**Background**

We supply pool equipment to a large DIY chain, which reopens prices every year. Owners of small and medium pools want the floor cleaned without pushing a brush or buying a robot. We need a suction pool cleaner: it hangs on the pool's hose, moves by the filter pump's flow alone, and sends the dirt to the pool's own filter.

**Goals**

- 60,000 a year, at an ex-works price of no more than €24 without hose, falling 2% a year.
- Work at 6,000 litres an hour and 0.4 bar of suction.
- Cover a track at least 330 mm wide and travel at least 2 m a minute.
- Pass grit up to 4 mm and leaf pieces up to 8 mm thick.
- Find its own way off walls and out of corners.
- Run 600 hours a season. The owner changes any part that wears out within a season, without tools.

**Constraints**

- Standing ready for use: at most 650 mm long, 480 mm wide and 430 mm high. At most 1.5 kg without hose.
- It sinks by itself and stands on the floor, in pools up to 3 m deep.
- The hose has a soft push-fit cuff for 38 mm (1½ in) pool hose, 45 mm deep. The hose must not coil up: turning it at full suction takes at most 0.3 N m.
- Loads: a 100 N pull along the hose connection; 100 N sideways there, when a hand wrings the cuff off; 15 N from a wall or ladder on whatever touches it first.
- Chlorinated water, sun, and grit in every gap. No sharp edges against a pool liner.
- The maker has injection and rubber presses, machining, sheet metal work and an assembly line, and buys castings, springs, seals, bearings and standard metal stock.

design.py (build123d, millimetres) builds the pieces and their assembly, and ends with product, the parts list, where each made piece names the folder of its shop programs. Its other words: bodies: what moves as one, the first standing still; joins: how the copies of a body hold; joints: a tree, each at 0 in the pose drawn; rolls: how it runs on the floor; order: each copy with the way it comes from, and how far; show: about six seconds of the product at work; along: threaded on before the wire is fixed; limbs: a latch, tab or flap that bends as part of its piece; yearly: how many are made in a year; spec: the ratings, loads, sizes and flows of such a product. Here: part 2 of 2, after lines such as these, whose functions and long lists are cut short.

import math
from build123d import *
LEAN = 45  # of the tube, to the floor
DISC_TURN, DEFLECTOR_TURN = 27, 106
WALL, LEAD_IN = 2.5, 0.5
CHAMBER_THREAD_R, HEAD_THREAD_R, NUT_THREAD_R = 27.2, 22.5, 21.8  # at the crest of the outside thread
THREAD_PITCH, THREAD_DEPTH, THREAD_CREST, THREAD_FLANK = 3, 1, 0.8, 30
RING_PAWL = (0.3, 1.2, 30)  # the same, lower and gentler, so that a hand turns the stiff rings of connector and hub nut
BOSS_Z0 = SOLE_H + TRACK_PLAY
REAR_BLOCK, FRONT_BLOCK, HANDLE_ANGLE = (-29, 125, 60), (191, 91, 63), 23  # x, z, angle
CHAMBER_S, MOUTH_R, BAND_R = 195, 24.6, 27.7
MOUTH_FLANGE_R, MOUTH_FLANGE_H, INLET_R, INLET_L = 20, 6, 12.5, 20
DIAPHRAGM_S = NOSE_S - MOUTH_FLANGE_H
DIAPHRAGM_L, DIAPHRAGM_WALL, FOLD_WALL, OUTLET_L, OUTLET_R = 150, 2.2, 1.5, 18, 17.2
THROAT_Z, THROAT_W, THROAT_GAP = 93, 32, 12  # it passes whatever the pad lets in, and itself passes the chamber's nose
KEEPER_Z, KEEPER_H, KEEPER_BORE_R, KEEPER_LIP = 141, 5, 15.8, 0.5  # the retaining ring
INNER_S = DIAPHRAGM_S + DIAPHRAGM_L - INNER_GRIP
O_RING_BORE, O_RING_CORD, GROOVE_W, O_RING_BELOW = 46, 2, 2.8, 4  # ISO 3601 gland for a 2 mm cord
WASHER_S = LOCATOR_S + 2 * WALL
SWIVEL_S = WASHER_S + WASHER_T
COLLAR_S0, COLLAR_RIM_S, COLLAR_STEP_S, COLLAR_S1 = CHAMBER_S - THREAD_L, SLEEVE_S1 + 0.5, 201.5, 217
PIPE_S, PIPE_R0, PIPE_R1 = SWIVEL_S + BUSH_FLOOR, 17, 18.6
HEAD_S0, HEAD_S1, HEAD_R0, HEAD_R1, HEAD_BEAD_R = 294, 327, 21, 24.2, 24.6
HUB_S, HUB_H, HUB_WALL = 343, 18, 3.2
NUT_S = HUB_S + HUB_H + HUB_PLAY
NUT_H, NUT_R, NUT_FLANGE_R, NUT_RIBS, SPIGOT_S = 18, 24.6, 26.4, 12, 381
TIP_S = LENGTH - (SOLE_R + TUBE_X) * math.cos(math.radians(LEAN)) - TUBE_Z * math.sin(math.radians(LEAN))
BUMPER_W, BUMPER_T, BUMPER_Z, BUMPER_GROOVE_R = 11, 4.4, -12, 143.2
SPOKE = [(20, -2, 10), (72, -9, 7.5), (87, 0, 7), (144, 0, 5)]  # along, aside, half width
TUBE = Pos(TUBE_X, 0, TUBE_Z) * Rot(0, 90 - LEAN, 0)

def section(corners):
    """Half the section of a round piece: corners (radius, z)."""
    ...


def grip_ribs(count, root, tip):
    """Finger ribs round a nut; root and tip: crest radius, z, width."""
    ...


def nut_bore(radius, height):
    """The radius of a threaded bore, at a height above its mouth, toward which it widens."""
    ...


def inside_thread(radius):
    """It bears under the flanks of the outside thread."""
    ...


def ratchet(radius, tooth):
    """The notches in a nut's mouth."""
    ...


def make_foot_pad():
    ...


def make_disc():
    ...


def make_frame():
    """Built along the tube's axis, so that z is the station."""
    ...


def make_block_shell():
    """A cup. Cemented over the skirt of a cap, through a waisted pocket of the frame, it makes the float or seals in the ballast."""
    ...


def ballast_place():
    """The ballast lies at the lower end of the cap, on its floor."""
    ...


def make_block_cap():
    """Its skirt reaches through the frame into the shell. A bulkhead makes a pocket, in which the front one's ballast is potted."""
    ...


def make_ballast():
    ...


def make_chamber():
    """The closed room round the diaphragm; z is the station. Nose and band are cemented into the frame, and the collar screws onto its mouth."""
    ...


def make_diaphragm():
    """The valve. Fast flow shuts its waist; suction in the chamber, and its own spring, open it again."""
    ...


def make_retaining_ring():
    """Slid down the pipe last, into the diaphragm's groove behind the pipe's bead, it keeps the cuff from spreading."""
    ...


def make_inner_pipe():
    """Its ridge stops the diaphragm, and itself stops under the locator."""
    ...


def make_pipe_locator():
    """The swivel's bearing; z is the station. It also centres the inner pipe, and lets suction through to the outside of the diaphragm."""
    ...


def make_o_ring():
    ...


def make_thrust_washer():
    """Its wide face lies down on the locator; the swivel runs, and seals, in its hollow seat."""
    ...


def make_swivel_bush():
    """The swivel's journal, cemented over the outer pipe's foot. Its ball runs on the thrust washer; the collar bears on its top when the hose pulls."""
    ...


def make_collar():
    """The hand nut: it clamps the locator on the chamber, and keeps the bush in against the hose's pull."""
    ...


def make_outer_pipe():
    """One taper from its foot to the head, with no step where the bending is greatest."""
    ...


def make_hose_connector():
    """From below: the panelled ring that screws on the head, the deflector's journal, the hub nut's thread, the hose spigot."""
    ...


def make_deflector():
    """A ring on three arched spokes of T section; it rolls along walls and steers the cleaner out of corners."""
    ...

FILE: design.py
def make_hub_nut():
    """An open ring. It seats on the journal's shoulder, so that the deflector keeps its end play."""
    mouth = nut_bore(NUT_THREAD_R, LEAD_IN)
    outside = [(NUT_FLANGE_R, 0), (NUT_FLANGE_R - 0.1, WALL, 0.8), (NUT_R + 0.3, WALL), (NUT_R - 0.2, NUT_H, 1.2)]
    inside = [(nut_bore(NUT_THREAD_R, NUT_H), NUT_H, 0.4), (mouth, LEAD_IN), (mouth + 0.4, 0)]
    with BuildPart() as nut:
        revolve(section(outside + inside), Axis.Z)
        add(ratchet(NUT_THREAD_R, RING_PAWL), mode=Mode.SUBTRACT)
        add(inside_thread(NUT_THREAD_R))
        add(grip_ribs(NUT_RIBS, (NUT_FLANGE_R - 0.4, 1, 4.2), (NUT_R + 0.9, NUT_H - 1.5, 3.4)))
    return nut.part


def at_station(station, turn=0):
    return TUBE * Pos(0, 0, station) * Rot(0, 0, turn)


def in_pocket(block, side):
    x, z, angle = block
    return Pos(x, 0, z) * Rot(0, -angle, 0) * Rot(90 * side, 0, 0)


def point(station):
    return list(at_station(station).position)


if __name__ == "__main__":
    shell, cap = make_block_shell(), make_block_cap()
    assembly = Compound(children=[
        TUBE * make_frame(),  # Frame-1
        Location() * make_foot_pad(),  # Foot pad-1
        Rot(0, 0, DISC_TURN) * make_disc(),  # Disc-1
        *[in_pocket(block, 1) * shell for block in (REAR_BLOCK, FRONT_BLOCK)],  # Block shell
        *[in_pocket(block, -1) * cap for block in (REAR_BLOCK, FRONT_BLOCK)],  # Block cap
        in_pocket(FRONT_BLOCK, -1) * ballast_place() * make_ballast(),  # Ballast-1
        TUBE * make_chamber(),  # Chamber-1
        at_station(DIAPHRAGM_S) * make_diaphragm(),  # Diaphragm-1
        at_station(DIAPHRAGM_S + KEEPER_Z) * make_retaining_ring(),  # Retaining ring-1
        at_station(INNER_S) * make_inner_pipe(),  # Inner pipe-1
        TUBE * make_pipe_locator(),  # Pipe locator-1
        at_station(CHAMBER_S - O_RING_BELOW) * make_o_ring(),  # O-ring-1
        at_station(WASHER_S) * make_thrust_washer(),  # Thrust washer-1
        at_station(SWIVEL_S) * make_swivel_bush(),  # Swivel bush-1
        at_station(COLLAR_S0) * make_collar(),  # Collar-1
        at_station(PIPE_S) * make_outer_pipe(),  # Outer pipe-1
        at_station(HEAD_S1) * make_hose_connector(),  # Hose connector-1
        at_station(HUB_S, DEFLECTOR_TURN) * make_deflector(),  # Deflector-1
        at_station(NUT_S) * make_hub_nut(),  # Hub nut-1
    ])

NAVY, BLUE, WHITE = "#141c55 plastic", "#22336f plastic", "#f0f0ee plastic"
UP_TUBE = [math.cos(math.radians(LEAN)), 0, math.sin(math.radians(LEAN))]
DOWN_TUBE = [-v for v in UP_TUBE]


def moulded(name, material, finish):
    return {name: {"folder": name.lower().replace(" ", "_"), "material": material, "finish": finish}}


def screwed(copy, travel):
    return {"put": [copy], "from": UP_TUBE, "travel": travel, "lead": THREAD_PITCH, "at": point(0)}


def waist_wall(name, side):
    """One wall of the diaphragm's waist: it swings in from the inlet until the throat is shut."""
    root, flat = WAIST_ROOT, (THROAT_W - THROAT_GAP) / 2 - 1
    y = sorted([side * 0.5, side * OUTLET_R])
    hinge = at_station(DIAPHRAGM_S) * Pos(0, side * THROAT_GAP / 2, root)
    return {"name": name, "of": "Diaphragm-1", "box": [[-flat, y[0], root], [flat, y[1], THROAT_Z]],
            "at": list(hinge.position), "axis": [side * UP_TUBE[2], 0, -side * UP_TUBE[0]], "range": [0, SHUT]}


WAIST_ROOT = INLET_L + 4
SHUT = round(math.degrees(math.atan(THROAT_GAP / 2 / (THROAT_Z - WAIST_ROOT))), 1)
BEATS, STEP = 18, 8


def beat(count):
    """The waist snaps shut and the hammer steps the cleaner forward; it opens again while disc, swivel and deflector drift round."""
    share = count / BEATS
    turns = {"disc": 200 * share, "hose swivel": -200 * share, "deflector": 560 * share}
    return [{"move": {"left wall": SHUT, "right wall": SHUT, "roll": STEP * count}, "seconds": 0.14},
            {"move": {"left wall": 0, "right wall": 0, **turns}, "seconds": 0.2, "steady": True}]


product = {
    "name": "Diaphragm suction pool cleaner",
    "yearly": 60000,
    "pieces": {  # all plastics are UV-stabilised grades that bear chlorinated water
        **moulded("Frame", "ABS", NAVY),
        **moulded("Foot pad", "TPU", WHITE),
        **moulded("Disc", "TPU", BLUE),
        **moulded("Block shell", "ABS", WHITE),
        **moulded("Block cap", "ABS", WHITE),
        "Ballast": {"folder": "ballast", "material": "mild steel S235", "finish": "zinc steel"},
        **moulded("Chamber", "ABS", WHITE),
        **moulded("Diaphragm", "silicone", "#e0d820 plastic"),
        **moulded("Retaining ring", "PP", WHITE),
        **moulded("Inner pipe", "ABS", WHITE),
        **moulded("Pipe locator", "PP", WHITE),
        "O-ring": {"bought": f"ORING {O_RING_BORE}x{O_RING_CORD}", "material": "rubber EPDM"},
        **moulded("Thrust washer", "HDPE", WHITE),
        **moulded("Swivel bush", "ABS", WHITE),
        **moulded("Collar", "PP", NAVY),
        **moulded("Outer pipe", "ABS", WHITE),
        **moulded("Hose connector", "PP", WHITE),
        **moulded("Deflector", "PP", NAVY),
        **moulded("Hub nut", "PP", NAVY),
    },
    "bodies": {
        "body": ["Frame-1"],
        "disc": ["Disc-1"],
        "swivel pipe": ["Outer pipe-1", "Swivel bush-1", "Hose connector-1", "Hub nut-1"],
        "deflector": ["Deflector-1"],
    },
    "joins": [
        ["Foot pad-1", "Frame-1", "snap"],
        # ABS to ABS is solvent-cemented in tapered laps, as a pool's pipework is
        ["Block shell-1", "Block cap-1", "glue"],
        ["Block shell-2", "Block cap-2", "glue"],
        ["Chamber-1", "Frame-1", "glue"],
        ["Swivel bush-1", "Outer pipe-1", "glue"],
        ["Ballast-1", "Block cap-2", "glue"],  # potted in epoxy
        ["Diaphragm-1", "Chamber-1", "press"],  # two ribs grip in the nose and the third catches behind it, a press and a snap at once
        ["Inner pipe-1", "Diaphragm-1", "snap"],
        # The threads carry; the pawls click into the ratchets over the last turn
        ["Collar-1", "Chamber-1", "snap"],
        ["Hose connector-1", "Outer pipe-1", "snap"],
        ["Hub nut-1", "Hose connector-1", "snap"],
    ],
    "joints": [
        {"name": "disc", "type": "hinge", "on": "body", "moves": "disc", "at": [0, 0, BOSS_Z0], "axis": [0, 0, 1]},
        {"name": "hose swivel", "type": "hinge", "on": "body", "moves": "swivel pipe", "at": point(SWIVEL_S), "axis": UP_TUBE},
        {"name": "deflector", "type": "hinge", "on": "swivel pipe", "moves": "deflector", "at": point(HUB_S), "axis": UP_TUBE},
    ],
    "limbs": [waist_wall("left wall", 1), waist_wall("right wall", -1)],
    "order": [
        {"put": ["Frame-1"]},
        {"put": ["Block cap-1", "Block cap-2"], "from": [0, 1, 0], "travel": 50},
        {"put": ["Ballast-1"], "from": [0, -1, 0], "travel": 50},
        {"put": ["Block shell-1", "Block shell-2"], "from": [0, -1, 0], "travel": 40},
        {"put": ["Chamber-1"], "from": UP_TUBE, "travel": 220},
        {"put": ["Foot pad-1"], "from": [0, 0, -1], "travel": 40},  # it is stretched over the tongues, toe first
        {"group": "valve", "steps": [
            {"put": ["Diaphragm-1"]},
            {"put": ["Inner pipe-1"], "from": UP_TUBE, "travel": 30},
            {"put": ["Retaining ring-1"], "from": UP_TUBE, "travel": 230}]},
        {"put": ["@valve"], "from": DOWN_TUBE, "travel": 440},  # through the pad; to change it, take off the connector and push the inner pipe down
        {"group": "locator", "steps": [{"put": ["Pipe locator-1"]}, {"put": ["O-ring-1"], "from": DOWN_TUBE, "travel": 45}]},
        {"put": ["@locator"], "from": UP_TUBE, "travel": 220},
        {"put": ["Thrust washer-1"], "from": UP_TUBE, "travel": 210},
        {"group": "swivel", "steps": [
            {"put": ["Outer pipe-1"]},
            {"put": ["Collar-1"], "from": DOWN_TUBE, "travel": 60},
            {"put": ["Swivel bush-1"], "from": DOWN_TUBE, "travel": 60}]},
        screwed("@swivel", 210),  # it slides down the inner pipe, and only the collar turns, for the last few turns
        screwed("Hose connector-1", 50),
        {"put": ["Deflector-1"], "from": UP_TUBE, "travel": 110},
        screwed("Hub nut-1", 80),
        {"put": ["Disc-1"], "from": [0, 0, -1], "travel": 40},  # it is stretched over the sole, one side first
    ],
    "rolls": {"along": [1, 0, 0], "wheels": []},  # it doesn't roll: each beat jerks it forward, sliding on pad and disc
    "show": [move for count in range(1, BEATS + 1) for move in beat(count)],
    "spec": {
        "grams": 1350,
        # The 0.4 bar is suction, in a pool; the water reaches the diaphragm under the sole and through the pad's ports
        "flows": [{"of": "water", "bar": 0.4, "in": point(DIAPHRAGM_S + 3), "out": point(TIP_S - 10), "bore": 8}],
        "loads": [
            {"on": "Hose connector-1", "newtons": 100, "way": UP_TUBE, "at": point(TIP_S - 20)},  # a pull on the hose, until its cuff lets go
            {"on": "Hose connector-1", "newtons": 100, "way": [0, 1, 0], "at": point(TIP_S - 20)},  # a hand that wrings the cuff off
            {"on": "Deflector-1", "newtons": 15, "way": UP_TUBE, "at": list((at_station(HUB_S, DEFLECTOR_TURN) * Pos(SPOKE[-1][0], 0, BUMPER_Z)).position)},  # carried by the ring
        ],
    },
}
